Substations need a three-phase medium-voltage vacuum circuit breaker on a hand-pushed truck, which one person can wheel into a metal-clad indoor cubicle, connect, and wheel out for service. Demand is 600 a year. IEC 62271-100 and -200 apply.

The cubicle exists. Its wheel tracks are 812 mm apart. Its six round fixed contacts, 49 mm across and shrouded by insulating boxes, stand 280 mm apart in rows 1115 and 1515 mm above the floor, and enter the truck's contacts by 20 mm. Each side post has 19 mm anchor holes 620 and 680 mm up. From test to service the truck travels 610 mm, worked by a 150 mm crank with a 17 mm square socket. On the way it stays earthed through jaws for a 15 mm blade, and lifts the shutters by a ledge on each side, 343 mm up, which they load with 200 N. Control is 220 V DC through a 58-pin plug, 10 A a pin. An earthed front must close off the high-voltage space and let the operator see in.

The truck must not move while the breaker is closed, nor the breaker close between positions. Everything must also work by hand, without supply.

The maker is a switchgear works with fabrication, machining, resin, vacuum and assembly shops, and suppliers of castings, forgings, mouldings, extrusions, springs, gears and electrical units.

| Target | Limit |
|---|---|
| Rating | 40.5 kV, 1250 A, 50 Hz |
| Withstand | 95 kV for 1 min, 185 kV impulse |
| Short circuit | 25 kA broken, and carried 4 s; 63 kA peak |
| Creepage, live to earth | at least 810 mm (20 mm/kV) |
| Duty, life | O-0.3 s-CO-180 s-CO; 10,000 operations |
| Ready to close again | within 10 s |
| Electrical opening | down to 70 % voltage |
| Hand effort | at most 250 N |
| Mass | at most 450 kg |
| Size, test position | at most 1250 wide, 1150 deep, 1850 high |

## Design

**What the cubicle and the fault current ask**

The contacts' places fix the poles: three, 280 mm apart, each with two arms 400 mm apart. At 63 kA peak, neighbouring phases push each other with 2 × 10⁻⁷ × 63,000² / 0.28 = 2.8 kN per metre. A pole carries about 1.7 m of conductor at a mean height of 0.61 m above its foot, so the foot sees about 2.9 kN m. With screws 160 mm apart that is 9 kN on each of two M12.

Plugging in is the other load. Six sprung contacts of 24 fingers, at about 30 N a finger, press with 4.3 kN in all. Sliding alone takes about 1 kN. With the wedge at entry, the shutters and the wheels I allow 3 kN.

**Insulating poles at 280 mm**

Bare interrupters in air would be simplest. Mine are 116 mm across, which leaves 164 mm between phases, and 40.5 kV wants about 300 mm of air. So each interrupter is cast into an epoxy column over a silicone cushion, with 16 mm of resin round it at the upper column. The columns stand upright on a steel case, so the interrupter spans the two arm levels directly.

The contacts are copper-chromium, 66 mm across, with a 20 mm gap. Current leaves the moving stem through 200 copper foils, 55 × 10 mm together: 1250 / 550 = 2.3 A/mm². The arms are 35 × 19 mm copper tube at 1.8 A/mm². An epoxy pull rod with 14 sheds drives each stem from the earthed mechanism.

**Closing on a thin supply**

A contact spring of 97 N/mm, 127 mm free and 96 mm long when closed, gives 3.0 kN. Pressing three through 6 mm of wipe takes about 50 J, and stretching the opening springs 54 J. With friction and moving mass I estimate 130 J.

A solenoid would have to deliver that while the drive lifts 26 mm at about 0.7 m/s, in 37 ms. That is 3.5 kW, or 16 A at 220 V, and the plug allows 10 A a pin. Two pins could share it, but no solenoid closes without supply. Stored energy wins: two tension springs, 670 N discharged and 2060 N charged over 56 mm, hold about 150 J. A 90 W gear motor charges them. Its 30 N m through 18:64 teeth gives 107 N m at the camshaft, against a peak of 83 N m. A hand lever drives the same gears through a one-way bearing.

A cam turns the main shaft 46 degrees and three toggles lift the pull rods. Closing also stretches the opening springs, so the breaker can always trip. The cam then runs clear and the motor recharges, which makes the quick reclosing duty possible.

The shaft is 35 mm S355 with 30 mm journals. Even if all of a 320 N m peak passed through one journal, the shear would be 61 MPa; S355 yields in shear at about 200.

**Holding closed and letting go**

A hardened roller on the trip latch drops behind a sector of 70 mm radius, and a 16 mm half-shaft props the latch. Button and coil both turn the half-shaft, so opening needs no supply. I estimate 45 N at the paddle. The coil gives 120 N, and 120 × 0.7² = 59 N at 70 % voltage. An industrial damper catches the shaft.

**Anchoring, racking and interlocks**

Pushing the truck home by hand would take four times the permitted 250 N or more. Instead a crossbeam is anchored in the cubicle by four sprung 18 mm pins, and a Tr36x10 screw drives the truck away from it in 61 turns. At one-third efficiency, 3 kN needs about 15 N m, or 100 N on the crank.

The interlocks are mechanical, because electrical ones fail with the supply. A spring-loaded plate locks the screw's square and must be pressed 9 mm to free it. A closed breaker raises a fork into a neck of the rod behind that plate, or in service behind the rod's end, and the rod stops after 3 or 6 mm. Between positions the same rod holds a feeler down, and a pin then bars the closing latch. A quarter-turn knob locks the anchor bolts before the crank can go in, and is trapped once the truck leaves the beam.

A 15 × 25 mm copper bar, 670 mm long, hangs on edge under the floor and stays in the earth jaws over the whole travel.

**Frame**

The case is 4 mm sheet, welded. Four 15 mm plates carry the main shaft, and a bulkhead ties them to the deck, because three contact springs push the two apart with 9 kN. Each side plate runs on upward as one sheet to hold the 2 mm earthed shield with its two windows. The shutter ledges are bolted on.

Shield and deck alone would leave a slot between them: 15 mm over the beam, and about 40 mm in service, where the beam stays behind. Both let the 12.5 mm ball of IP2X through. So a strip of 2 mm sheet, welded to the deck and earthed by it, reaches forward over the beam and turns up 2 mm behind the shield's lower edge.

**Processes at 600 a year**

Sheet and plate parts are laser-cut and folded, which needs no part-specific dies. Contact fingers reach 86,400 a year, so these are blanked, as are the spiders that space them. Pole bodies, 1800 a year, are epoxy gelled under pressure. One solid core must strip downward, so the bore is plain with 1 degree of draft. Cam, sector and roller lever are investment-cast close to shape, then machined where they work. The bowed fascia, window frames and buttons are moulded in ABS.

I buy the lead screw and nut, gear motor, one-way bearings, solenoids, damper, bellows, contact springs, switches, bearings, plug and cam lock.

**Order of assembly**

Braze the interrupters and cast the poles. Weld and coat the frame, then fit wheels, rails, earth bar and lead nut. Lay the main shaft with its levers into open half-bearings and screw down the caps. Lower the poles through the deck and pin the toggles. Slide in the spring mechanism, built on the bench, from the front. Then come beam and interlocks, arms and contacts, and last shield and covers. Each pole's gap and wipe are set at a threaded eye, 3 mm each way.

**Check against the brief**

- Rating: to be tested for temperature rise; arms and foils stay at or below 2.3 A/mm².
- Withstand: to be tested. Bare contacts of neighbouring phases are 198 mm apart and rely on the cubicle's boxes. I need the boxes' depth and wall from you, to work out the field between phases before release.
- Short circuit: to be tested to IEC 62271-100.
- Creepage: missed in one place. The pole's outside has about 900 mm and the pull rod about 830 mm, but the plain bore wall has only about 390 mm, 9.6 mm/kV. That is the price of the solid core. Deck and spring-cup guide shut the bore against dust, but 420 mm are still missing. The wall needs ribs, moulded by a collapsible core; their depth, and whether the foils still pass, must be worked out before the dielectric test.
- Duty and life: to be tested. The cam asks up to an estimated 0.96 of the closing springs' torque before friction, so the margin is thin. The stroke must be worked out with friction; if it stalls, the cam needs a gentler rise or the springs more force.
- Ready again: met by calculation at 220 V. 186 degrees and up to 20 of ratchet slack, at 25 degrees a second, take 8.2 of the 10 s. At 85 % voltage it is about 9.7 s, too close to call: the motor's speed there must be had from its maker.
- Opening at 70 %: 59 N against an estimated 45 N; to be tested.
- Hand effort: about 120 N on the charging lever, or 135 N with a tenth lost in the gears, and 100 N on the crank, against 250 N, so met by calculation. Rolling push is to be tested.
- Mass: met on estimate. The pieces add up to about 396 kg of 450, which the program enters; strap, link and panels come on top; to be weighed.
- Size: met, 1130 × 1033 × 1640 mm, of 1250 × 1150 × 1850, over shot bolts, handles and contacts.
- Cubicle interfaces: met as drawn, with wheels 812 mm apart, 18 mm pins for the 19 mm holes, ledges 343 mm up and at most 2.7 A on a plug pin. Spread over a length equal to its reach, 200 N bends the 4 mm ledge with 75 MPa; mild sheet yields at 140 or more. At 20 mm entry the fixed contacts stop 5 mm short of the arms' tie rods.
- Closing between positions: barred in layout, to be proved on the first truck.
- No movement while closed: missed in one case. A closed breaker cannot be cranked, but in the test position its anchor bolts can still be drawn and the truck wheeled out. The operator must open it first. A link from the anchor bolts must trip the breaker before their pins leave the posts, at the cost of some pull on the handles. The beam has no earth strap of its own and needs a flexible one to the case, long enough for the 610 mm travel and led so that its slack is neither caught by the screw nor pinched behind the beam.
- Work without supply: met in layout, by charging lever, push buttons and crank.
- Earthed front: missed. The shield, its windows and the strip on the deck close it above the case. Below the shield's ends up to 160 mm on each side of the case are open, and 56 mm under the case. IP2X must stop a 12.5 mm ball. Earthed panels beside and under the case must close the rest. Their outline must be worked out from what the cubicle has there along the 610 mm travel, such as tracks, shutter levers and earth jaws; then to be tested for access to IEC 62271-200.
- Volume: processes suit 600 a year; not costed.

The ribbed bores, the tripping link, the beam's strap and the panels round the case are not yet in the model that follows. All four hold up its release: three protect your operators, and the ribs meet your creepage limit.

design.py (build123d, millimetres) builds the pieces and their assembly, and ends with product, the parts list, where each made piece names the folder of its shop programs. Its other words: bodies: what moves as one, the first standing still; joins: how the copies of a body hold; joints: a tree, each at 0 in the pose drawn; stops: copies that meet at the end of a range; loops: pins that close a linkage; couples: gears, screws, belts and cables; followers: pushed along until they touch; rolls: how it runs on the floor; springs: their two ends; order: each copy with the way it comes from, and how far; show: about six seconds of the product at work; along: threaded on before the wire is fixed; yearly: how many are made in a year; spec: the ratings, loads, sizes and flows of such a product; turn: leaves its place by turning; drives: what moves each axis; tools: tool points with their payload; unit: two parts of one bought reducer or screw; harnesses: wires and cables with their ends, holds and runs, cut to length; fills: oil, gas, sand, potting or vacuum in a vessel, not drawn; tolerances: datums, sizes and fits that matter, by piece. Part 1 of 8:

FILE: design.py
"""Withdrawable 40.5 kV, 1250 A vacuum circuit breaker on a floor truck: open, discharged, beam home."""

import math
from collections import namedtuple

from build123d import *


def polar(centre, radius, degrees):
    return (centre[0] + radius * math.cos(math.radians(degrees)), centre[1] + radius * math.sin(math.radians(degrees)))


def heading(start, end):
    return math.degrees(math.atan2(end[1] - start[1], end[0] - start[0])) % 360


def corner_angle(a, b, opposite):
    return math.degrees(math.acos((a * a + b * b - opposite * opposite) / (2 * a * b)))


def grid(us, vs):
    return [(u, v) for u in us for v in vs]


def both(size):
    return (-size, size)


ZERO = (0, 0)
SIDES = (-1, 1)
RIGHT, LEFT, REAR, FRONT, UP, DOWN = (1, 0, 0), (-1, 0, 0), (0, 1, 0), (0, -1, 0), (0, 0, 1), (0, 0, -1)
RUN, SLIP = 0.06, 0.04  # play of a running fit and of a hub that is pinned, off the shaft
GRIP, CLUTCH_GRIP, RING_GRIP = 0.03, 0.02, 0.012  # interference of a press fit, of a one-way or needle bearing and of a ball bearing in its seat
Coil = namedtuple("Coil", "wire outside coils free")
Cup = namedtuple("Cup", "hole outside height wall radius")
Key = namedtuple("Key", "width height sunk")  # sunk: its depth in the bearing's ring
Clutch = namedtuple("Clutch", "size inner outer")
Needles = namedtuple("Needles", "outside bore width")
Bush = namedtuple("Bush", "bore outside length flange flange_t")

# Case
WALL = 4
CASE_X, CASE_FRONT, CASE_REAR, CASE_BOTTOM, CASE_TOP = 380, 5, 435, 56, 705
INNER_X = CASE_X - WALL
FLOOR_Z, SILL_Z = 60, 100
FLOOR_TOP, DECK_Z = FLOOR_Z + WALL, CASE_TOP - WALL
STEP_Y, STEP_Z = 58, 568  # the step in which the beam lies
BACK_Y = CASE_REAR - 2
PANEL_X, PANEL_Y, PANEL_TOP, PANEL_T = 367, 16, 550, 2
PANEL_HOLES = grid(both(325), [85])
PANEL_LOW_SCREWS, PANEL_TOP_SCREWS = grid(both(330), [44]), grid(both(330), [562])
REAR_SCREWS, REAR_T = grid((-330, -60, 60, 330), (83, 680)), 1.2
ACCESS_HOLES = [((202, 489), 38), ((178, 204), 48), ((226, 463), 7), ((168, 463), 7), ((168, 640), 10)]
LIFT_PINS = grid((145, 385), [602])  # before and behind the centre of mass
REST_Y = (18, 78)
REST_BOLT = (sum(REST_Y) / 2, 513)

# Wheels and shutter rails
WHEEL_D, WHEEL_W, AXLE_D, AXLE_Y = 160, 32, 20, (111, 514)
AXLE_Z, AXLE_HOLE = WHEEL_D / 2, AXLE_D + 0.2
WHEEL_SHIM, WHEEL_GROOVE, WHEEL_CLIP_T, WHEEL_SPACER_L = 1.8, 49.5, 1.75, 6.5
AXLE_PLAY = 1  # room for the carrier's fold, weld and paint
CARRIER_W, CARRIER_Y, CARRIER_Z = 52, (18, 650), (60, 190)
CARRIER_HOLES, CARRIER_TOP_HOLE_Y = grid((28, 52, 190, 212, 251, 286, 312, 348, 373), (101, 133)) + grid([612], (122, 162)), 210
CHEEK_WINDOW = (150, 405, 82, 164, 20)  # where the side plate backs the cheek
WHEEL_X = CASE_X + CARRIER_W / 2
RAIL_X, RAIL_TIP, RAIL_Y, RAIL_Z = 447, 506, (42, 636), (283, 343)
RAIL_STUDS, STRUTS, SHUTTER_PIN = grid((62, 315), [310]), grid((54, 325), [333]), (617, 329)
POST_X, POST_BOLT_Y = 402, (556, 584)

# Shield
SHIELD_X, SHIELD_Z, SHIELD_DEEP, SHIELD_T = 540, (718, 1640), 20, 2
SHIELD_SCREW_X, SHIELD_SCREW_Z = 400, (855, 1160, 1465)
UPRIGHT_X, UPRIGHT_Y, UPRIGHT_Z, UPRIGHT_HOLE = 420, 30, (SHIELD_Z[0] + 10, 1500), (75, 810)  # each side plate runs up behind the shield
SIDE_EDGE, EDGE_FLANGE_W = [(CASE_REAR, CASE_TOP), (152, CASE_TOP), (98, 835), (98, 926)], 16
WINDOW_W, WINDOW_H, WINDOWS, WINDOW_SCREWS = 220, 154, grid(both(207), [1390]), grid(both(99), both(66))
PANE_T, WINDOW_WASHER = 4, (11, 3.7, 0.8)
GRIP_W, GRIP_H, GRIP_X, GRIP_Z, GRIP_SCREWS = 84, 136, 280, 1113, grid(both(34), both(60))
BAIL_PIVOT = (17, -4)  # across the tray and out of the shield's face
RECESS_X, RECESS_Z, RECESS_Y, RECESS_T, RECESS_LIP = 338, (766, 896), 86, 1.5, 6
RECESS_SCREWS, RECESS_END_SCREWS = grid(both(182), (738, 908)), grid([50], (812, 868))
CONDUIT_D, CONDUIT_Y, PLUG_X, ELBOW_X, CLIP_X = 28, (19, 69), (-100, 123), (270, 312), -222
CONDUIT_ROOT, CONDUIT_BORE, RIB_PITCH, RIB_W, CLAW_AT = 25, 23, 7, 2.8, 4
PLUG_ENTRY_Z, ELBOW_ENTRY_Z = 812, 790
LEAD_HOLE = (sum(ELBOW_X) / 2, 90)
ELBOW_SCREWS = [(ELBOW_X[0] + 6, 52), (ELBOW_X[1] - 6, 52)]

# Fascia
FASCIA_X, FASCIA_Z, FASCIA_EDGE, FASCIA_CROWN, FASCIA_T = 205, (101, 532), 9, 18, 3
FIELD_X, FIELD_TOP, FIELD_Y = 126, 470, 4.5
FASCIA_SCREWS = grid(both(188), (125, 316, 508))
BUTTON_X, BUTTON_Z, BUTTON_W, BUTTON_H = (-21, 24), 438, 30, 38  # open, close
FLAG_X, POSITION_Z, CHARGE_Z, COUNTER_Z = -85, 440, 356, 261
INDICATORS, INDICATOR_PANE_T = ((POSITION_Z, 28, 24), (CHARGE_Z, 28, 24), (COUNTER_Z, 24, 18)), 1
LEVER_SLOT_Z, LEVER_FACE = (140, 404), 6

# Beam and racking drive
BEAM_X, BEAM_Y, BEAM_Z = 542, -8, (573, 703)
BEAM_IN = BEAM_Y + WALL
BOLT_D, BOLT_Y, BOLT_Z, BOLT_TIP, BOLT_TRAVEL = 18, 36, (620, 680), 565, 22
END_BLOCK_X, END_BLOCK_R, YOKE_T, SEAT_X, GUIDE_X = BEAM_X - 40, 5, 10, 410, 215
YOKE_X, BOLT_HOLE = END_BLOCK_X - YOKE_T, BOLT_D + 0.5
LATCH_COIL, LOCK_COIL = Coil(2, 24, 12, 100), Coil(2.2, 34, 3, 49)  # 23 to 51 N and 47 to 77 N
END_SCREW_X, END_SCREW_Z, GUIDE_SCREW_Z = 511, (590, 686), (604, 668)
COVER_SCREWS = grid((20, 48), (584, 693))
HANDLE_D, HANDLE_X, HANDLE_Y, HANDLE_R = 10, (270, 355), -72, 16
HANDLE_SEAT, HANDLE_SCREW_HOLE = HANDLE_D + 0.8, 5.8  # room for the spread of the bent legs
TELLTALE = (465, 608)
KNOB = (135, 670)
BOLT_HEEL, KNOB_TURN, TONGUE_Y, TONGUE_PIN, TONGUE_PIN_D = 170, 90, BEAM_Y + 39, (BOLT_TRAVEL / 2, BOLT_TRAVEL / 2), 6
SLIDE_Y, SLIDE_T, SLIDE_Z, SLIDE_POSTS, SLIDE_POST_D = 36.5, 6, (617, 647), grid((-98, 50), [632]), 10  # 400 N on the crank bend it with 140 MPa
SLIDE_POST_END, SLIDE_WASHER = SLIDE_Y + SLIDE_T + 0.5, (17, 6.4, 3)
TRAP_R, TRAP_AT, TRAP_D, TRAP_TRAVEL, TRAP_SEAT_Y = 36, 255, (18, 14, 8), 8, 11  # across its head, collar and stem
TRAP, TRAP_COIL = polar(KNOB, TRAP_R, TRAP_AT), Coil(1.2, 15, 5, 34)  # 18 to 30 N
SCREW_X, SCREW_Z, SCREW_D, SCREW_PITCH, SCREW_TIP = -140, 670, 36, 10, 885
RACK_TRAVEL = 610
RACK_TURN = 360 * RACK_TRAVEL / SCREW_PITCH
END_WINDOW = 3  # so far from its stop the truck still counts as in position; the lock plate finds the square every 1.25
EARTH_X, EARTH_Y, EARTH_W, EARTH_H, EARTH_L = 160, (80, 185, 290, 395), 15, 25, RACK_TRAVEL + 60  # it stays in the cubicle's earth contact all the way
EARTH_BOLT_D, EARTH_THREAD_L, EARTH_TIP, EARTH_LEAD, EARTH_POINT = 10, 16, STEP_Y + 2 + EARTH_L, 15, 7
SLEEVE_Y, SLEEVE_D, BOSS_T = (-16, 50), 40, 6
LOCK_Y, LOCK_T, LOCK_TRAVEL, LOCK_RELEASE = -50, 6, 12, 9  # the plate leaves the square after this much of its travel
LOCK_TIP, LOCK_THREAD_L, LOCK_COLLAR_D = LOCK_Y - 11, 14, 28
COLLAR_Y = LOCK_Y + LOCK_T + LOCK_TRAVEL
LOCK_PIN_Z, BAR_Z, BAR_H, LOCK_ROD_Z = 630, 607, 12, 590
NUT_Y, NUT_D, NUT_W, NUT_T, NUT_FLANGE, NUT_SCREW_X, NIPPLE_Y = 250, 50, 100, 10, 12, 37, 220
THREAD_END, SCREW_TIP_D, STOP_RING_D, STOP_RING_T = NUT_Y + NUT_FLANGE + RACK_TRAVEL, 22, 40, 4  # the ring meets the nut in the service position
SCREW_PASSAGE = STOP_RING_D + 4
SENSED_Y, HUMP_H, HUMP_TOP, HUMP_RAMP = (105, 215), 5, 8, 12  # test and service position
SENSOR_BRACKET_T, SENSOR_BRACKET_Z, SENSOR_BOLTS = 3, (618, 643), grid([SCREW_X - 22], (625, 636))
BAR_GUIDE_X, BAR_GUIDE_Y, BAR_GUIDE_Z, BAR_PLAY = (SCREW_X - 16, SCREW_X + 5), (150, 170), (597, 630), 0.2  # between the switches, where no hump comes
BAR_GUIDE_FLOOR, BAR_GUIDE_SCREWS = SCREW_X - 4.5, grid((155, 165), [624])
SENSOR_HINGE, SENSOR_ROLLER, SENSOR_ROLLER_D, SENSOR_LEVER_W, SENSOR_SWING = (13.3, 9.25), (-3.2, 13.25), 5, 4.8, 18  # a roller lever, pressed, from its switch's middle

# Poles
RATED_KV, POLE_PITCH, POLE_Y = 40.5, 280, 300
EARTH_KV = round(RATED_KV / math.sqrt(3), 1)  # what the resin of one phase stands against earth
POLE_X = (-POLE_PITCH, 0, POLE_PITCH)
ARM_LOW, ARM_SPACING = 1115, 400
ARM_Z = (ARM_LOW, ARM_LOW + ARM_SPACING)
FOOT_W, FOOT_L, FOOT_H, FOOT_BOLTS = 200, 210, 43, grid(both(80), both(85))
SHED_PITCH = 24
LOWER_R, LOWER_SHED_R, LOWER_SHED_Z, LOWER_SHEDS = 94, 119, 775, 12
UPPER_R, UPPER_SHED_R, UPPER_SHED_Z, UPPER_SHEDS = 77, 100, 1227, 10
BORE_R, BORE_FILLET, CORE_DRAFT = 79, 4, 1  # at the top; deck and cup guide shut the bore against dust
WAIST_Z, SHOULDER_Z, SHOULDER_R = 1200, 1524, 71
ELBOW_Y, ELBOW_Z, ELBOW_R = -2, 1543, 55  # the ball in which the head turns rearward
BOSS_R, BOSS_STEP, BOSS_END, NECK_R, BOSS_RISE = 53, (138, 145), (200, 212), 32, 18  # the upper barrel rises from its step to the elbow
TERMINAL_END, CONDUCTOR_END, CONDUCTOR_D = (75, 40), 150, 45  # from the pole's axis
TERMINAL_W, TERMINAL_Z, TERMINAL_EDGE, SPIGOT_D = 65, ((1088, 1143), (1477, 1542)), 3, 25
CAP_SEAT, CAP_SEAT_Z = 40, TERMINAL_Z[1][1] - 24
LINK_T, LINK_W, LINK_FOIL, LINK_TOE, LINK_SEAM, LINK_BOW = 10, 55, 0.05, 22, -34, -35  # 550 mm2 of foil; closed, its bow stays 5 from the resin
PALM_D, PALM_HOLE, PALM_END, LINK_SCREWS = 90, 40, 68, grid(both(16), [56])
CLAMP_FLATS, CLAMP_T, CLAMP_DOWELS, CLAMP_DOWEL_L = 46, 6, grid([0], both(13)), 24
ARM_D, ARM_BORE, ARM_Y, ARM_SOCKET = 35, 19, POLE_Y + CONDUCTOR_END, 5  # 680 mm2 of copper, 1.8 A a mm2
TULIP_Y, TULIP_L, STUD_D, FINGERS, FINGER_T, FINGER_SET, FINGER_PLAY = 880, 76, 49, 24, 4, 0.75, 0.5
SPIDER_Z, SPIDER_T, SPIDER_BORE, GARTER_Z, GARTER_D, GARTER_WIRE, GARTER_R = (20, 30), 2, 22, (8, 18, 58, 68), 6, 1.2, 38  # about 30 N at each end of a finger

# Vacuum interrupter
BOTTLE_Z, CERAMIC_D, CERAMIC_BORE, CERAMIC_L, CAP_H, CAP_T, CAP_D = (1175, 1465), 116, 102, 125, 19, 2, 111
BOTTLE_MID = sum(BOTTLE_Z) / 2
CUSHION_D, CUSHION_LIP = 122, 2
STEM_D, STEM_NECK, STEM_FLATS, STEM_FOOT, STEM_FLATS_TOP, STEM_COLLAR, STEM_HOLE = 36, 28, 32, 1042, 1210, 50, 46
GAP, CONTACT_D, CONTACT_T, CONTACT_CUP_H = 20, 66, 6, 22
BRAZE_GAP, CONTACT_PILOT, CONTACT_CUP_BORE, CONTACT_CUP_FLOOR = 0.1, 1.5, 48, CONTACT_CUP_H - 6  # each piece of the stack centres itself in the next, with this gap on the diameter
SUPPORT = (40, 32, CONTACT_CUP_FLOOR - CONTACT_PILOT)  # outside, bore, length
RIM_CURL = 80  # degrees by which a shield's rim is rolled in
BEAD_Z, BEAD_FLANK, BEAD_SLOPE = 67, 6, 30  # the foot of the arc shield's bead, from its floor
CAP_HOLE = 42
END_CAP, END_SHIELD = Cup(CAP_HOLE, CAP_D, CAP_H, CAP_T, 5), Cup(CAP_HOLE, 92, 32, 1, 3)
END_FLOOR = CAP_T + END_SHIELD.wall
BELLOWS_D, BELLOWS_BORE, BELLOWS_WALL, BELLOWS_L, BELLOWS_FOLDS, BELLOWS_Z = 58, 44, 0.4, 85, 12, BOTTLE_Z[0] + END_FLOOR
BELLOWS_SHIELD, ARC_SHIELD = Cup(STEM_NECK, BELLOWS_D + 14, 38, 1.5, 4), Cup(CONTACT_D + 10, 94, 110, 1.5, 4)

# Main shaft and toggles; points are (y, z), angles run from +y to +z
MAIN, MAIN_D, MAIN_X, HUB_R = (POLE_Y, 420), 35, 362, 25
HUB_BORE = MAIN_D + 0.1  # the levers slide on, and are welded in a jig
LASH, SWING, FULL_SWING = 0.7, 45, 46  # the cam starts clear of its roller, and lifts past the closed position so that the trip latch can drop in
CRANK_R, CRANK_OPEN, TOGGLE_L, LEVER_T, TOGGLE_T, PIN_D = 45, 35, 90, 20, 8, 16
FRAME_X, FRAME_T, FRAME_Y, FRAME_TOP = (-340, -132.5, 132.5, 340), 15, (POLE_Y, 383), 520  # the four frame plates in which the shaft lies
SPINE_Y, FRAME_WINDOW = 343, (321, 362, 168, 318, 20)  # behind the shaft, each runs up to the tie
MAIN_JOURNAL_D, MAIN_END_PLAY = 30, (4, 0.6, 4, 4)  # the journal beside the latch sector locates the shaft
SHELL_D, SHELL_L, SHELL_FLANGE, SHELL_FLANGE_T = 34, 20, 42, 2
SADDLE_W, MAIN_CAP_H, MAIN_CAP_SCREWS, MAIN_CAP_THREAD_L = 80, 30, both(29), 22
SPRING_LEVER_X, SPRING_LEVER_R, OPENING_SPRING_X, DAMPER_X, DAMPER_Y, DAMPER_PRESSED = 210, 75, 245, 178, 371, 20
LEDGE_Z, LEDGE_W = (330, 350), 50
BUFFER_PAD, BUFFER_L, BUFFER_GAP, TIE_W, TIE_T = 8, 70, 0.5, 40, 10  # the gap is set at the full swing
BUFFER_HOLES = grid(both(DAMPER_X), [DAMPER_Y - SPINE_Y])
OPENING_COIL = Coil(4.5, 34, 26, 184)  # 290 N open, 650 N closed
OPENING_COLLAR_D, OPENING_NECK = 22, (OPENING_SPRING_X - 4, OPENING_SPRING_X + 4)
OPENING_PIN = polar(MAIN, SPRING_LEVER_R, -SWING / 2)
OPENING_ANCHOR, OPENING_BAR_Z, EYE_D, EYE_W, EYE_BOLT_L = (OPENING_PIN[0], 170), (138, 150), 10, 12, 90  # the eye bolt lets the spring off, and sets the opening speed
BULKHEAD_Y, DECK_RIB_H, DECK_RIB_T = 364, 60, 6  # each beside a row of the poles' screws
POLE_GUSSET_X, POLE_GUSSET_H = 102, 35  # from a pole's axis


def cup_pin_height(turn):
    y, z = polar(MAIN, CRANK_R, CRANK_OPEN + turn)
    return z + math.sqrt(TOGGLE_L**2 - (y - POLE_Y) ** 2)


CRANK_PIN, CUP_PIN = polar(MAIN, CRANK_R, CRANK_OPEN), (POLE_Y, cup_pin_height(0))
LIFT = cup_pin_height(FULL_SWING) - cup_pin_height(0)
WIPE = LIFT - GAP
CUP_D, CUP_Z, CUP_FLAT, CUP_FLAT_TOP, SPRING_SEAT_Z, CONTACT_SPRING_L = 64, (554, 694), 28, 576, 566, 102
CUP_LUG_D, CUP_LUG_TOP, CUP_STUD_TOP, CUP_THREAD, THIN_NUT_H = 40, 543, 572, 56, 8
PLUNGER_Z = SPRING_SEAT_Z + CONTACT_SPRING_L
CUP_CAP_Z = PLUNGER_Z + 10
CLAMP_Z = STEM_FOOT - LINK_T - CLAMP_T
LINK_BOLT_Z, LINK_BOLT_HEAD, LINK_BOLT_HEX, LINK_BOLT_FLATS, LINK_BOLT_TIP = CLAMP_Z - 4, 26, 16, 30, STEM_FOOT + 24
ROD_Z, ROD_STUD_D, ROD_STUD_L = (724, LINK_BOLT_Z - LINK_BOLT_HEAD), 12, 15
ROD_R, ROD_SHED_R, ROD_SHEDS, ROD_SHED_PITCH = 25, 46, 14, 18  # 830 of creepage
SLEEVE_SCREWS = [polar(ZERO, 47, a) for a in (90, 210, 330)]
FORK_T, FORK_Z, FORK_TIP = 6, 560, LOCK_ROD_Z - 10  # it works over the 3 each way by which a pole is set
FORK_SCREW, FORK_DOWELS, DOWEL_D = (0, FORK_Z), grid(both(11), [FORK_Z]), 5
FORK_Y = POLE_Y - CUP_FLAT - FORK_T
FORK_STOP, FORK_STOP_GAP = (SCREW_X, 572), 0.5  # a bolt in the bulkhead backs the fork against a push on the lock plate

# Spring mechanism
PLATE_T, PLATE_X, GEAR_PLATE_X, PLINTH_Z = 6, (-61, 59), 106, 104
PLATE_WINDOWS = [((192, 245), 80), ((74, 190), 50)]
OUTER_X = (PLATE_X[0] - PLATE_T, PLATE_X[1] + PLATE_T)
PLATE_BUSH = (18, 16, PLATE_T)
BUSH_SEAT = PLATE_BUSH[0] - GRIP
MODULE_BOLTS = grid((OUTER_X[0] - 26, OUTER_X[1] + 26), (55, 250))
SPACERS, GEAR_SPACERS = [(45, 150), (245, 200), (45, 525), (250, 300)], [(45, 290), (190, 320), (72, 452)]
CAMSHAFT, CAMSHAFT_D, JOURNAL_D, THROW, CHARGED = (202, 489), 30, 25, 28, 186
CLOSING_ANCHOR, DISC_T, DISC_R, CRANK_REACH = (CAMSHAFT[0], 137), 15, 44, 30
DISC_X = (-99, 129)  # the outer faces of the two crank discs
CLOSING_SPRING_X = [x + s * CRANK_REACH for s, x in zip(SIDES, DISC_X)]
CAM_X, CAM_T, CAM_RISE, CAM_DROP = 37, 12, (190, 335), 343
CAM_TOUCH, TOUCH_TURN = 245, 28  # where camshaft and main shaft stand as the contacts meet
ROLLER_ARM, ROLLER_OPEN, ROLLER_R, ROLLER_EYE_R, FORK_SLOT, FORK_FLOOR, FORK_CUTTER = 80, 160, 18, 14, 15, HUB_R + 1, 125
ROLLER = polar(MAIN, ROLLER_ARM, ROLLER_OPEN)
HALF_SHAFT, HALF_SHAFT_D, RELEASE_TURN, PADDLE_R, NOSE_R, LATCH_T = (95, 408), 16, 20, 30, 6, 8
RELEASE_TRAVEL = 2 * PADDLE_R * math.sin(math.radians(RELEASE_TURN / 2))
HALF_SHAFT_SET = 14  # of the release turn, this much frees the trip latch
NOTCH_LEAD = RELEASE_TURN - HALF_SHAFT_SET
BUTTON_TIP = HALF_SHAFT[0] - RELEASE_TRAVEL / 2 - NOSE_R
COIL_TIP = HALF_SHAFT[1] - RELEASE_TRAVEL / 2 - NOSE_R
RELEASE_Y, COIL_Z, RELEASE_SCREWS, BUTTON_GUIDE_Y = 50, 356, grid([34], (322, 456)), (46, 70)
COIL_Y = RELEASE_Y + 15.5
BUTTON_KNURL_D, BUTTON_KNURL_L, BUTTON_COLLAR_D, BUTTON_SEAT_Y = 8.1, 10, 14, 13  # the spring bears on the rod's collar with 8 to 16 N
CATCH_ARM, CATCH_R, CATCH_STUD_D, CATCH_STUD_L = 60, 9.5, 8, 20  # track roller KR19
CATCH_AT = heading(CAMSHAFT, HALF_SHAFT) + math.degrees(math.acos(CATCH_ARM / math.dist(CAMSHAFT, HALF_SHAFT)))
SECTOR_T, SECTOR_R, SECTOR_AT, SECTOR_RAKE, TRIP_ARM, TRIP_NOSE_R, TRIP_X = 10, 70, 240, 20, 55, 10, -56  # tripping takes 45 N at the paddle
TRIP_PIVOT = polar(polar(MAIN, SECTOR_R, SECTOR_AT), TRIP_ARM, SECTOR_AT - 90)
TRIP_REACH, CATCH_REACH = math.dist(TRIP_PIVOT, HALF_SHAFT), math.dist(HALF_SHAFT, polar(CAMSHAFT, CATCH_ARM, CATCH_AT)) - CATCH_R
NOTCH_AT = heading(HALF_SHAFT, TRIP_PIVOT) + NOTCH_LEAD
TAIL_R = math.dist(TRIP_PIVOT, polar(HALF_SHAFT, HALF_SHAFT_D / 2, NOTCH_AT - 90))
TRIP_SWING = corner_angle(TRIP_ARM, math.dist(TRIP_PIVOT, MAIN), SECTOR_R + TRIP_NOSE_R) - corner_angle(TRIP_ARM, math.dist(TRIP_PIVOT, MAIN), SECTOR_R)
TRIP_OVERRUN = 3.7  # further in, at the full swing
TRIP_STUD_L = 17
TRIP_NOSE_AT, TRIP_CHEEK_T, TRIP_PIN_D, TRIP_DOWEL_D, SECTOR_CORNER = SECTOR_AT + 90 - TRIP_SWING, 4, 8, 6, 2
TRIP_NOSE, TRIP_DOWELS = polar(ZERO, TRIP_ARM, TRIP_NOSE_AT), [polar(ZERO, r, TRIP_NOSE_AT - a) for r, a in ((22, 10), (36, 4))]  # from the pivot
TRIP_ROLLER_W, TRIP_ROLLER_BUSH = LATCH_T - 0.2, (10, TRIP_PIN_D, 6)
TRIP_JOURNAL_D = TRIP_PIN_D - RUN  # the roller's pressed-in bush runs on it
SPRING_BAR, SPRING_NECK, HOOK_D, HOOK_L, HOOK_SEAT = (150, 330), 6, 5, 19.5, 15
HOOK_R = (HOOK_D + GRIP) / 2
CLOSING_COIL = Coil(9, 56, 26, 333)  # 670 N discharged, 2060 N charged: the two give 152 J, of which closing takes about 130
CRANK_PIN_D, CRANK_ROLLER_R, ANCHOR_D, ANCHOR_MIDDLE_D, ANCHOR_NECK = 20, 16, 25, 30, 22
CRANK_SEAT, CRANK_BOLT_D, CRANK_WASHER = 4, 10, (30, 10.5, 2.5)
ANCHOR_SLACK, TENSION_Z, TENSION_W, TENSION_X, TENSION_BOLT_L = 30, (185, 200), 40, (-36, 34), 70  # let up by this much, the closing springs hang slack
TENSION_SCREWS = [(CLOSING_ANCHOR[0] + y, sum(TENSION_Z) / 2) for y in both(12)]
CAM_NEEDLES, CRANK_NEEDLES = Needles(22, PIN_D, 12), Needles(26, CRANK_PIN_D, 16)  # HK 1612 and HK 2016
CRANK_COLLAR_L, CRANK_PIN_L = (CRANK_REACH + half for half in both(CRANK_NEEDLES.width / 2 + 0.1))
TRIP_COIL = Coil(1.8, 13, 17, 55)  # 45 to 100 N: it draws the trip latch in while the cam dwells
RETURN_COIL, FLAG_COIL, BUTTON_COIL = Coil(1, 8.5, 36, 62), Coil(0.6, 7, 32, 53), Coil(1, 13, 8, 44)
LEVER_CLUTCH = Clutch("6204", Key(6, 4, 1.6), Key(3, 3, 1.5))
BACKSTOP, BACKSTOP_X, BACKSTOP_T, BACKSTOP_KEY_L = Clutch("6206", Key(8, 5, 2), Key(6, 4, 2)), PLATE_X[0] + 0.5, 15, 22  # holds 83 N m in charging, and 110 as it catches the overswing
BACKSTOP_BOLT, BACKSTOP_SLEEVE = polar(CAMSHAFT, 56, 180), (18, 10.5, BACKSTOP_T + 1)
TRIP_HOOK, PADDLE_HOOK, LATCH_HOOK = polar(TRIP_PIVOT, 70, 169), polar(HALF_SHAFT, 22, 250 - HALF_SHAFT_SET), polar(HALF_SHAFT, 22, 250)
FLAG_PIVOT, FLAG_LEVER_X, FLAG_SWING, SWITCH_PIN, SWITCH_PIN_D = (140, 430), -95, 7, (175, 420), 6
SHOE_AT, SNAIL_DROP, SNAIL_RAMP, CUT_OFF = (280, 298), 12, (14, 70), 183  # the motor stops between dead centre and the closing latch
FLAG_HOOK, FLAG_POST = (102, 406), (102, 345)
HOOKS = [(TRIP_X, RIGHT, TRIP_HOOK), (BUTTON_X[0] - LATCH_T / 2, RIGHT, PADDLE_HOOK), (BUTTON_X[1] + LATCH_T / 2, LEFT, LATCH_HOOK)]
SWITCH_PRESSED = 2  # 0.8 past the point at which a V3 switch changes over
LIMIT_SWITCH = (SWITCH_PIN[0] + 6.3, SWITCH_PIN[1] - SWITCH_PIN_D / 2 - 10.75 + SWITCH_PRESSED)
SENSORS = [(y + s * SENSOR_ROLLER[0], BAR_Z + BAR_H / 2 + HUMP_H + SENSOR_ROLLER_D / 2 + SENSOR_ROLLER[1]) for s, y in zip(SIDES, SENSED_Y)]
LIMIT_SCREWS, SENSOR_SCREWS = ([(y + s * hand * 11.1, z - s * 5.15) for hand, (y, z) in zip(SIDES, switches) for s in SIDES] for switches in ([LIMIT_SWITCH], SENSORS))
COUNTER_SCREWS, COUNTER_AXIS, COUNTER_W, COUNTER_LINK_X = grid((34, 52), [COUNTER_Z]), (48, COUNTER_Z), 36, -124
AUX, AUX_X, AUX_ARM, AUX_AT, AUX_LINK_X = (56, POSITION_Z), -190, 45, 62, -167
AUX_SCREWS, AUX_BRACKET_SCREWS = [polar(AUX, 30, a) for a in (45, 225)], grid([AUX_X - 24], (590, 615))
LINK_CLIP_X = 3.3  # from a link's inner face

# Lock-out of the close button; points are (y, z)
LOCKOUT_X, LOCKOUT_T, LOCKOUT_PIVOT, LOCKOUT_SWING, LOCKOUT_PIN_D, LOCKOUT_PIN_L, LOCKOUT_TOE_R = 31, 3, (116, 434), 28, 10, 14, 4
LOCKOUT_GAP = 0.5  # before and behind the pin
CLOSE_TIP = BUTTON_TIP - LOCKOUT_PIN_D - 2 * LOCKOUT_GAP  # without the pin, the close button's rod falls short of the latch
LOCKOUT_PIN = (CLOSE_TIP + LOCKOUT_GAP + LOCKOUT_PIN_D / 2, BUTTON_Z - 2)
ROLLER_FLANK = ROLLER_OPEN + math.degrees(math.acos((HUB_R - ROLLER_EYE_R) / ROLLER_ARM))  # the way that the roller lever's lower edge faces
LOCKOUT_TOE = polar(polar(polar(ROLLER, ROLLER_EYE_R + LOCKOUT_TOE_R + 0.5, ROLLER_FLANK), 40, ROLLER_FLANK + 90), RELEASE_TRAVEL, 180)  # it clears that edge when pushed
LOCKOUT_HOOK, LOCKOUT_POST, LOCKOUT_SPRING_X, LOCKOUT_COIL = (94, 436), (58, 391), LOCKOUT_X + 8, Coil(1, 8.5, 32, 50)  # 10 to 19 N

# Closing interlock; points are (x, z)
ROD_D, WAIST_D, WAIST_RAMP, NECK_D, FORK_CLEAR = 12, 8, 4, 7, 3
ROD_PASSAGE = ROD_D + 2.5  # in beam and boss plate; only the rod guide holds the rod closely
ROD_GUIDE_X, ROD_GUIDE_Y, ROD_GUIDE_Z, BAR_GROOVE = (-182, -98), (STEP_Y + WALL, STEP_Y + WALL + 25), (568, 608), (10, 8)
FEELER_W, FEELER_H, FEELER_ARM, FEELER_PIN_D = 20, 12, 32, 6
FEELER_Y, FEELER_TOP = ROD_GUIDE_Y[1] + 0.1, LOCK_ROD_Z - WAIST_D / 2
FEELER_PIVOT = (SCREW_X - FEELER_ARM, FEELER_TOP - FEELER_H / 2)
GUARD_CAM, GUARD_CAM_T, GUARD_CAM_H, GUARD_CAM_DIP = (-20, FEELER_TOP), 6, 14, 8.5
BLOCKER, BLOCKER_D, BLOCKER_TRAVEL = (BUTTON_X[1], 101.5), 10, 13.5  # (x, y): behind the closing latch's upright arm
BLOCKER_Z, BLOCKER_COIL = (HALF_SHAFT[1] + PADDLE_R + NOSE_R + 1, FEELER_TOP - FEELER_H), Coil(1, 13, 16, 91)  # 10 to 15 N
FEELER_SWING = math.degrees(math.atan(BLOCKER_TRAVEL / (BLOCKER[0] - FEELER_PIVOT[0] + BLOCKER_D)))
STIRRUP_W, STIRRUP_T, STIRRUP_Z, STIRRUP_SCREWS = 20, 5, (462, 537), grid([BLOCKER[1]], (487, 512))
BLOCKER_CLIP_Z = STIRRUP_Z[1] - STIRRUP_T - 1
BLOCKER_SPRING = [(*BLOCKER, z) for z in (STIRRUP_Z[0] + STIRRUP_T, BLOCKER_CLIP_Z)]
READY_SWITCH = (-116, FEELER_TOP + 10.75 - SWITCH_PRESSED)
READY_SCREWS = [(READY_SWITCH[0] + s * 11.1, READY_SWITCH[1] + s * 5.15) for s in SIDES]

# Control board and wiring
CONTROL_X, CONTROL_Y, CONTROL_W, CONTROL_T, CONTROL_TOP = 277, 130, 176, 2, 480
BOARD_Y, BOARD_Z, BOARD_W, BOARD_H, BOARD_T = CONTROL_Y - 10, 315, 170, 140, 1.6
BOARD_HOLES, CONTROL_SCREWS = grid((-80, 4, 80), both(64)), grid((CONTROL_X - 60, CONTROL_X + 60), [CONTROL_Y - 20])
BOARD_SCREW_HOLE, HEADER_X = 3.2, (-38, 42)  # power headers, signal headers
CONTROL_VOLTS, MOTOR_AMPS, COIL_AMPS, SIGNAL_AMPS = 220, 0.7, 2, 0.1
EARTH_STUD = (CONTROL_X + 68, 440)
TIE_HOLE, TIE_SPAN, LOOM = 7, 16, (122, 146)  # a tie passes two holes; the loom passes both mechanism plates
FLANGE_TIE, CONTROL_TIES, LOOM_TIE = (LEAD_HOLE[0], 585), [(CONTROL_X, 465), (CONTROL_X, 175)], (CONTROL_X - 68, 135)
COIL_TIE, PLATE_TIES, BRACKET_TIES = (76, 235), grid([130], (225, 355)) + grid([120], (470, 525)), grid([122], (245, 370, 465, 555))
BOARD_PINS = {
    "J1": ("CHARGED", "TRIP_N", "TRIP_A", "CLOSE_N", "CLOSE_A", "MOTOR_N", "SUPPLY", "SUPPLY"),  # the supply is looped back to the cubicle's command contacts
    "J2": tuple(f"{contact}_{side}" for contact in ("TEST", "SERVICE", "OPEN1", "OPEN2", "CLOSED1", "CLOSED2") for side in "AB"),
    "J3": ("FUSED", "MOTOR_RUN", "MOTOR_P", "MOTOR_N", "CLOSE_P", "HOLD", "PULSE", "CLOSE_N", "TRIP_P", "TRIP_N", "CHARGED"),
}
BOARD_PINS["J4"] = BOARD_PINS["J2"][::-1]

# Charging gears
MODULE, PINION_TEETH, IDLER_TEETH, WHEEL_TEETH, GEAR_X, GEAR_W, BACKLASH, ROOT_R = 2.5, 18, 42, 64, 82.5, 20, 0.15, 1.1
GUARD_T, GUARD_Y, GUARD_Z, GUARD_SCREWS = 1, (20, 98), (302, 430), grid([34], (318, 414))
IDLER_HUB, PINION_HUB = (40, -14), (28, -13)  # diameter, end
HAND, HAND_X, HAND_T, HAND_SWING, HAND_STOP_R, HAND_STOP_D = (52, 372), 73, 12, 45, 36, 10
HAND_STOP, HAND_SLOT_W = polar(HAND, HAND_STOP_R, 90), HAND_STOP_D + 0.6  # the stud meets only the ends of the lever's slot
PINION_CENTRES, WHEEL_CENTRES = MODULE * (PINION_TEETH + IDLER_TEETH) / 2, MODULE * (IDLER_TEETH + WHEEL_TEETH) / 2
IDLER = polar(HAND, PINION_CENTRES, heading(HAND, CAMSHAFT) - corner_angle(PINION_CENTRES, math.dist(HAND, CAMSHAFT), WHEEL_CENTRES))
MOTOR, MOTOR_SCREWS = polar(IDLER, PINION_CENTRES, 260), grid(both(32), both(32))

# Charging ratchet; points are (y, z) from the camshaft
RATCHET_TEETH, RATCHET_ROOT, RATCHET_TIP, RATCHET_FILLET, RATCHET_X, RATCHET_T = 18, 34, 38, 0.5, GEAR_X + GEAR_W, 10
RATCHET_PINS, RATCHET_SHIM, WHEEL_BUSH = [polar(ZERO, 24, a) for a in (90, 210, 330)], 1.2, (28, JOURNAL_D, GEAR_W + RATCHET_T)
DRIVE_X, PAWL_AT, PAWL_SLACK, PAWL_SWING = DISC_X[1] - DISC_T, 12, 0.5, 14
PAWL_X, PAWL_PIVOT, PAWL_PIVOT_D, PAWL_TAIL, PAWL_HOOK = DRIVE_X - 0.2 - LATCH_T, polar(ZERO, 50, 60), 12, polar(ZERO, 66, 85), polar(ZERO, 45, 3)
PAWL_POST, PAWL_LUG_T, PAWL_COIL = polar(ZERO, 36, 325), 4, Coil(0.8, 7, 15, 26)  # 9 to 20 N
PAWL_SPRING_X = DRIVE_X + PAWL_LUG_T + PAWL_COIL.outside / 2 + 0.2
PAWL_SWEEP, LIFTER, LIFTER_D = 76, polar(CAMSHAFT, 73, 256), 16  # the lifter on the gear plate has the pawl out of the teeth 3 degrees past dead centre


# ---------------------------------------------------------------- features

CUT, ON_FOOT = Mode.SUBTRACT, (Align.CENTER, Align.CENTER, Align.MIN)
PLANES = {"X": Plane.YZ, "Y": Plane.XZ, "Z": Plane.XY}
WAYS = {"X": Vector(RIGHT), "Y": Vector(REAR), "Z": Vector(UP)}


def rel(point, origin):
    return (point[0] - origin[0], point[1] - origin[1])


def outline(*corners):
    """A sketch through corners (u, v) or (u, v, radius)."""
    points = [c[:2] for c in corners]
    if sum(a[0] * b[1] - b[0] * a[1] for a, b in zip(points, points[1:] + points[:1])) < 0:
        points.reverse()
    with BuildSketch() as sketch:
        Polygon(*points, align=None)
        for u, v, radius in (c for c in corners if len(c) == 3):
            fillet(sketch.vertices().sort_by_distance((u, v, 0))[0], radius)
    return sketch.sketch


def panel(u0, u1, v0, v1, radius=0):
    with BuildSketch() as sketch:
        with Locations(((u0 + u1) / 2, (v0 + v1) / 2)):
            RectangleRounded(u1 - u0, v1 - v0, radius) if radius else Rectangle(u1 - u0, v1 - v0)
    return sketch.sketch


def window(centre, width, height, radius=0):
    return panel(centre[0] - width / 2, centre[0] + width / 2, centre[1] - height / 2, centre[1] + height / 2, radius)


def lever(hub, *ends):
    """A hub (centre, radius) with a tapering arm to each end (centre, radius)."""
    with BuildSketch() as sketch:
        for centre, radius in ends:
            way, spread = heading(hub[0], centre), math.degrees(math.acos((hub[1] - radius) / math.dist(hub[0], centre)))
            root, tip = [polar(*hub, way + a) for a in (spread, 180, -spread)], [polar(centre, radius, way + a) for a in (-spread, 0, spread)]
            with BuildLine():
                ThreePointArc(*root)
                Line(root[2], tip[0])
                ThreePointArc(*tip)
                Line(tip[2], root[0])
            make_face()
    return sketch.sketch


def folded(thickness, *line, radius=None):
    """The section of bent sheet: one face follows the line, the metal lies to its left."""
    inside = radius or thickness
    ways = [heading(a, b) for a, b in zip(line, line[1:])]
    near, far = [line[0]], [polar(line[0], thickness, ways[0] + 90)]
    for point, before, after in zip(line[1:], ways, ways[1:]):
        turn = (after - before + 180) % 360 - 180
        near.append((*point, inside + thickness * (turn > 0)))
        far.append((*polar(point, thickness / math.cos(math.radians(turn / 2)), before + turn / 2 + 90), inside + thickness * (turn < 0)))
    return outline(*near, line[-1], polar(line[-1], thickness, ways[-1] + 90), *far[::-1])


def prism(axis, start, end, sketch, mode=Mode.ADD):
    """Extrudes a sketch along X (drawn in y, z), Y (x, z) or Z (x, y)."""
    extrude(Pos(WAYS[axis] * start) * (PLANES[axis] * sketch), amount=end - start, dir=WAYS[axis], mode=mode)


def rounds(axis, start, end, diameter, centres=(ZERO,), mode=Mode.ADD):
    with BuildSketch() as sketch:
        with Locations(*centres):
            Circle(diameter / 2)
    prism(axis, start, end, sketch.sketch, mode)


def holes(axis, start, end, diameter, centres=(ZERO,)):
    rounds(axis, start, end, diameter, centres, CUT)


def tie_holes(axis, start, end, ties, level=False):
    """A hole on each side of a bundle that runs upright, or level."""
    holes(axis, start, end, TIE_HOLE, [polar(tie, side, 90 * level) for tie in ties for side in both(TIE_SPAN / 2)])


def turned(*profile, axis="Z", height=0, mode=Mode.ADD):
    """Revolves a profile of (radius, along) about Z, or about a line along Y at that height."""
    if axis == "Z":
        revolve(Plane.XZ * outline(*profile), Axis.Z, mode=mode)
    else:
        revolve(Plane.XY.offset(height) * outline(*profile), Axis((0, 0, height), REAR), mode=mode)


def stepped(start, *steps, edge=0.5):
    """A shaft along Z from start, in steps of (diameter, end); its ends are chamfered, and a slight step slopes to lead a seat in."""
    profile, z = [], start
    for diameter, end in steps:
        rise = diameter / 2 - profile[-1][0] if profile else 0
        if -0.4 < rise < 0:
            profile[-1] = (profile[-1][0], z - 1)
        profile += [(diameter / 2, z + (0 < rise < 0.4)), (diameter / 2, end)]
        z = end
    first, last = profile[0][0], profile[-1][0]
    turned((0, start), (first - edge, start), (first, start + edge), *profile[1:-1], (last, z - edge), (last - edge, z), (0, z))


def boss(diameter, end, radius=1):
    """A boss from z = 0 to its end, with a radius at its foot."""
    r, sunk = diameter / 2, -math.copysign(radius, end)
    turned((0, sunk), (r + 2 * radius, sunk), (r + 2 * radius, 0), (r, 0, radius), (r, end), (0, end))


def hexagon(flats):
    return outline(*[polar(ZERO, flats / math.sqrt(3), 60 * k) for k in range(6)])


def teeth(count):
    """An involute gear of 20 degrees, with a tooth on +x."""
    pitch = MODULE * count / 2
    base, root, tip = pitch * math.cos(math.radians(20)), pitch - 1.25 * MODULE, pitch + MODULE

    def involute(r):
        return math.tan(math.acos(base / r)) - math.acos(base / r)

    radii = [max(base, root) + (tip - max(base, root)) * k / 4 for k in range(5)]
    halves = [math.degrees((math.pi * MODULE / 2 - BACKLASH) / (2 * pitch) + involute(pitch) - involute(r)) for r in radii]
    step, edges = 360 / count, []
    for at in (k * step for k in range(count)):
        for s in SIDES:
            edges.append(Edge.make_spline([Vector(polar(ZERO, r, at + s * h)) for r, h in zip(radii, halves)]))
            if root < base:
                edges.append(Edge.make_line(polar(ZERO, root, at + s * halves[0]), polar(ZERO, base, at + s * halves[0])))
        edges.append(Edge.make_three_point_arc(*[polar(ZERO, tip, at + a) for a in (-halves[-1], 0, halves[-1])]))
        edges.append(Edge.make_three_point_arc(*[polar(ZERO, root, at + a) for a in (halves[0], step / 2, step - halves[0])]))
    gear = Face(Wire(edges))
    return gear.fillet_2d(ROOT_R, [v for v in gear.vertices() if math.hypot(v.X, v.Y) < root + 0.01])


def edges_at(builder, z):
    return builder.edges().filter_by(Plane.XY).filter_by_position(Axis.Z, z - 0.01, z + 0.01)


def is_hollow(part, edge):
    """Whether an edge along Z lies in an inside corner."""
    middle = edge @ 0.5
    return sum(part.is_inside((*polar(tuple(middle), 0.05, a), middle.Z)) for a in range(0, 360, 15)) > 13


def mirrored(part):
    with BuildPart() as twin:
        add(part)
        mirror(about=Plane.YZ, mode=Mode.REPLACE)
    return twin.part


# ---------------------------------------------------------------- standard parts

HEX_FLATS = {4: 7, 5: 8, 6: 10, 8: 13, 10: 16, 12: 18, 14: 21, 16: 24, 22: 27, 25: 32}
COARSE = {6: 1, 8: 1.25, 10: 1.5, 12: 1.75}
HEX_HEAD = {6: 4, 8: 5.3, 10: 6.4, 12: 7.5, 14: 8.8}
NUT_HEIGHT = {4: 3.2, 5: 4.7, 6: 5.2, 8: 6.8, 10: 8.4, 12: 10.8, 16: 14.8}
LOCK_NUT_HEIGHT = {4: 5, 6: 7, 8: 9.2, 10: 11.4, 12: 14.4}
FLANGE_BOLT = {6: (10, 6.6, 14.2), 8: (13, 8.1, 18), 10: (15, 9.2, 22.3)}  # flats, height, flange
FLANGE_NUT = {8: (13, 8, 17.9), 10: (15, 10, 21.8), 12: (18, 12, 26)}
CLINCH_HOLE, CLINCH_BODY = {5: 6.4, 6: 8.7}, {5: (8.7, 2), 6: (11, 4)}
WELD_NUT = (17, 8)  # M10: flats, height
CAP_HEAD = {3: 5.5, 4: 7, 5: 8.5, 6: 10, 8: 13, 10: 16, 12: 18, 16: 24}
CAP_KEY = {3: 2.5, 4: 3, 5: 4, 6: 5, 8: 6, 10: 8, 12: 10, 16: 14}
PAN_HEAD = {3: (5.6, 2.4), 3.5: (6.6, 2.9), 4: (8, 3.1), 5: (9.5, 3.7), 6: (12, 4.6)}
CONICAL_WASHER = {8: (18, 8.4, 2), 10: (23, 10.5, 2.5), 12: (29, 13, 3), 16: (39, 17, 4)}  # pressed flat
WEDGE_WASHER = {6: (10.8, 6.5, 1.8), 8: (13.5, 8.7, 2), 10: (16.6, 10.7, 2)}
WASHER = {6: (12, 6.4, 1.6), 8: (16, 8.4, 1.6)}
E_CLIP = {6: (12, 0.7), 8: (16, 1), 9: (18.5, 1.1), 12: (23, 1.3)}
BEARING = {"6204": (20, 28.6, 47, 14), "6205": (25, 33.6, 52, 15), "6206": (30, 40.4, 62, 16)}  # bore, inner ring, outside, width


def make_tube(outside, bore, length):
    with BuildPart() as tube:
        rounds("Z", 0, length, outside)
        holes("Z", 0, length, bore)
    return tube.part


def make_coil_spring(coil, fitted):
    return make_tube(coil.outside, coil.outside - 2 * coil.wire, fitted)


def make_tension_spring(coil, ends):
    """The coils as a tube between two loops, over the fitted length: from the middle of one loop's wire to that of the other."""
    fitted, mean = math.dist(*ends), coil.outside - coil.wire
    with BuildPart() as spring:
        rounds("Z", mean, fitted - mean, coil.outside)
        holes("Z", mean, fitted - mean, mean - coil.wire)
        for end, way in ((0, 1), (fitted, -1)):
            with BuildLine(Plane.XZ) as loop:
                Line((mean / 2, end + way * (mean + coil.wire)), (mean / 2, end + way * mean / 2))
                CenterArc((0, end + way * mean / 2), mean / 2, 0, -way * 240)
            sweep(Pos(loop.line @ 0) * Face(Wire.make_circle(0.49 * coil.wire)), loop.line)
        rounds("Z", 0, fitted, 2 * mean, mode=Mode.INTERSECT)
    return spring.part


def make_pin(diameter, length):
    with BuildPart() as pin:
        stepped(0, (diameter, length))
    return pin.part


def make_bar(diameter, length):
    with BuildPart() as bar:
        rounds("Z", 0, length, diameter)
    return bar.part


def hex_body(flats, height):
    edge = 0.06 * flats
    prism("Z", 0, height, hexagon(flats))
    turned((0, 0), (0.49 * flats, 0), (0.59 * flats, edge), (0.59 * flats, height - edge), (0.49 * flats, height), (0, height), mode=Mode.INTERSECT)


def make_hex_bolt(d, length):
    with BuildPart() as bolt:
        hex_body(HEX_FLATS[d], HEX_HEAD[d])
        rounds("Z", -length, 0, d)
    return bolt.part


def make_nut(d, height=None):
    with BuildPart() as nut:
        hex_body(HEX_FLATS[d], height or NUT_HEIGHT[d])
        holes("Z", 0, d, d)
    return nut.part


def flanged_body(flats, height, flange):
    rim = 0.15 * height
    hex_body(flats, height)
    turned((0, 0), (flange / 2, 0), (flange / 2, rim), (0, rim + 0.22 * flange))


def make_flange_bolt(d, length):
    with BuildPart() as bolt:
        flanged_body(*FLANGE_BOLT[d])
        rounds("Z", -length, 0, d)
    return bolt.part


def make_flange_nut(d):
    with BuildPart() as nut:
        flanged_body(*FLANGE_NUT[d])
        holes("Z", 0, d, d)
    return nut.part

def make_lock_nut(d):
    flats, low, high = HEX_FLATS[d], NUT_HEIGHT[d], LOCK_NUT_HEIGHT[d]
    with BuildPart() as nut:
        hex_body(flats, low)
        turned((0, low), (0.47 * flats, low), (0.4 * flats, high), (0, high))
        holes("Z", 0, high, d)
    return nut.part


def make_clinch_nut(d):
    outside, height = CLINCH_BODY[d]
    with BuildPart() as nut:
        rounds("Z", 0, height, outside)
        rounds("Z", -0.9, 0, CLINCH_HOLE[d])
        holes("Z", *both(height), d)
    return nut.part


def make_weld_nut():
    with BuildPart() as nut:
        hex_body(*WELD_NUT)
        holes("Z", 0, WELD_NUT[1], 10)
    return nut.part


def make_cap_screw(d, length):
    with BuildPart() as screw:
        stepped(-length, (d, 0), (CAP_HEAD[d], d), edge=d / 12)
        prism("Z", 0.45 * d, d, hexagon(CAP_KEY[d]), CUT)
    return screw.part


def make_eye_bolt():
    with BuildPart() as bolt:
        rounds("Y", *both(EYE_W / 2), 2 * EYE_D)
        rounds("Z", -EYE_BOLT_L, 0, EYE_D)
        holes("Y", *both(EYE_W / 2), EYE_D + 0.1)
    return bolt.part


def make_pan_screw(d, length):
    across, high = PAN_HEAD[d]
    with BuildPart() as screw:
        turned((0, -length), (d / 2, -length), (d / 2, 0), (across / 2, 0), (across / 2, high, 0.55 * high), (0, high))
        prism("Z", high / 2, high, window(ZERO, d, d / 5), CUT)
        prism("Z", high / 2, high, window(ZERO, d / 5, d), CUT)
    return screw.part


def make_washer(d):
    return make_tube(*WASHER[d])


def make_e_clip(groove):
    outside, thickness = E_CLIP[groove]
    with BuildPart() as clip:
        add(make_tube(outside, groove, thickness))
        prism("Z", 0, thickness, panel(0, outside, *both(0.42 * groove)), CUT)
    return clip.part


def make_circlip(groove):
    lugs = [polar(ZERO, groove / 2 + 2, 270 + a) for a in both(20)]
    with BuildPart() as clip:
        rounds("Z", 0, 1.2, groove + 4.2, [(0, 0.5)])
        rounds("Z", 0, 1.2, 4.2, lugs)
        holes("Z", 0, 1.2, groove)
        holes("Z", 0, 1.2, 2, lugs)
        prism("Z", 0, 1.2, panel(-1.8, 1.8, -groove, 0), CUT)
    return clip.part


def make_bore_circlip(groove, thickness):
    lugs = [polar(ZERO, groove / 2 - 4, 270 + a) for a in both(18)]
    with BuildPart() as clip:
        rounds("Z", 0, thickness, groove)
        holes("Z", 0, thickness, groove - 7, [(0, -0.9)])
        rounds("Z", 0, thickness, 5, lugs)
        holes("Z", 0, thickness, 2.5, lugs)
        prism("Z", 0, thickness, panel(-3.6, 3.6, -groove, 0), CUT)
    return clip.part


def make_spring_pin(d, length):
    with BuildPart() as pin:
        stepped(-length / 2, (d, length / 2), edge=d / 10)
        holes("Z", *both(length), 0.62 * d)
        prism("Z", *both(length), panel(0, d, *both(d / 16)), CUT)
    return pin.part


def make_inner_ring(size):
    bore, rim, _, width = BEARING[size]
    return make_tube(rim, bore, width)


def make_outer_ring(size):
    _, rim, outside, width = BEARING[size]
    return make_tube(outside, rim + 0.1, width)


def make_clutch_inner_ring(clutch):
    (bore, _, _, width), key = BEARING[clutch.size], clutch.inner
    with BuildPart() as ring:
        add(make_inner_ring(clutch.size))
        prism("Z", 0, width, panel(0, bore / 2 + key.sunk + 0.1, *both(key.width / 2)), CUT)
    return ring.part


def make_clutch_outer_ring(clutch):
    (_, _, outside, width), key = BEARING[clutch.size], clutch.outer
    with BuildPart() as ring:
        add(make_outer_ring(clutch.size))
        prism("Z", 0, width, panel(outside / 2 - key.sunk - 0.1, outside, *both(key.width / 2)), CUT)
    return ring.part


def make_shaft_key(clutch, length=12):
    (bore, _, _, width), key = BEARING[clutch.size], clutch.inner
    with BuildPart() as feather:
        with BuildSketch(Plane.YZ.offset(bore / 2 + key.sunk)):
            with Locations((0, width / 2)):
                SlotOverall(length, key.width, rotation=90)
        extrude(amount=-key.height)
    return feather.part


def keyway_top(clutch):
    return BEARING[clutch.size][2] / 2 - clutch.outer.sunk + clutch.outer.height


def make_hub_key(clutch):
    top, key = keyway_top(clutch), clutch.outer
    with BuildPart() as feather:
        prism("Z", 0, 14, panel(top - key.height, top, *both(key.width / 2)))
    return feather.part


def clutch_seat(clutch):
    holes("Z", *both(40), BEARING[clutch.size][2] - CLUTCH_GRIP)
    prism("Z", *both(40), panel(0, keyway_top(clutch), *both(clutch.outer.width / 2)), CUT)


def make_grommet(plate):
    with BuildPart() as grommet:
        stepped(-plate - 2, (32, -plate), (28, 0), (32, 2), edge=1.2)
        holes("Z", -plate - 2, 2, 22)
    return grommet.part


# ---------------------------------------------------------------- case and running gear

def make_right_side_plate():
    """One sheet from the floor to the shield's top bolts: the beam lies in its notch, and the shield on its flange."""
    (low, high), (rear, foot, knee, step), notch = UPRIGHT_Z, SIDE_EDGE, CASE_TOP + 5
    with BuildPart() as plate:
        prism("X", INNER_X, CASE_X, outline((CASE_FRONT, CASE_BOTTOM), (CASE_REAR, CASE_BOTTOM), rear, (*foot, WALL), (*knee, WALL), step, (step[0] - 6, step[1], 2), (62, 1040),
                                            (UPRIGHT_Y + 6, high), (UPRIGHT_Y, high), (UPRIGHT_Y, low), (UPRIGHT_Y + 10, notch), (STEP_Y, notch, 4), (STEP_Y, STEP_Z, 2), (CASE_FRONT, STEP_Z)))
        prism("Z", low, high, folded(WALL, (INNER_X, UPRIGHT_Y), (INNER_X, SHIELD_T), (UPRIGHT_X, SHIELD_T)))
        holes("Y", SHIELD_T, SHIELD_T + WALL, 9, grid([SHIELD_SCREW_X], SHIELD_SCREW_Z))
        for centre, diameter in [*ACCESS_HOLES, ((AXLE_Y[0], AXLE_Z), 34), (REST_BOLT, 11), (UPRIGHT_HOLE, 9)]:
            holes("X", INNER_X, CASE_X, diameter, [centre])
        holes("X", INNER_X, CASE_X, 20, LIFT_PINS)
    return plate.part


def make_left_side_plate():
    return mirrored(make_right_side_plate())


def make_edge_flange():
    with BuildPart() as flange:
        prism("X", *both(EDGE_FLANGE_W / 2), folded(WALL, *SIDE_EDGE))
    return flange.part


def make_edge_bar():
    with BuildPart() as bar:
        prism("Z", CASE_BOTTOM, STEP_Z, panel(-4, 4, CASE_FRONT, CASE_FRONT + 12))
    return bar.part
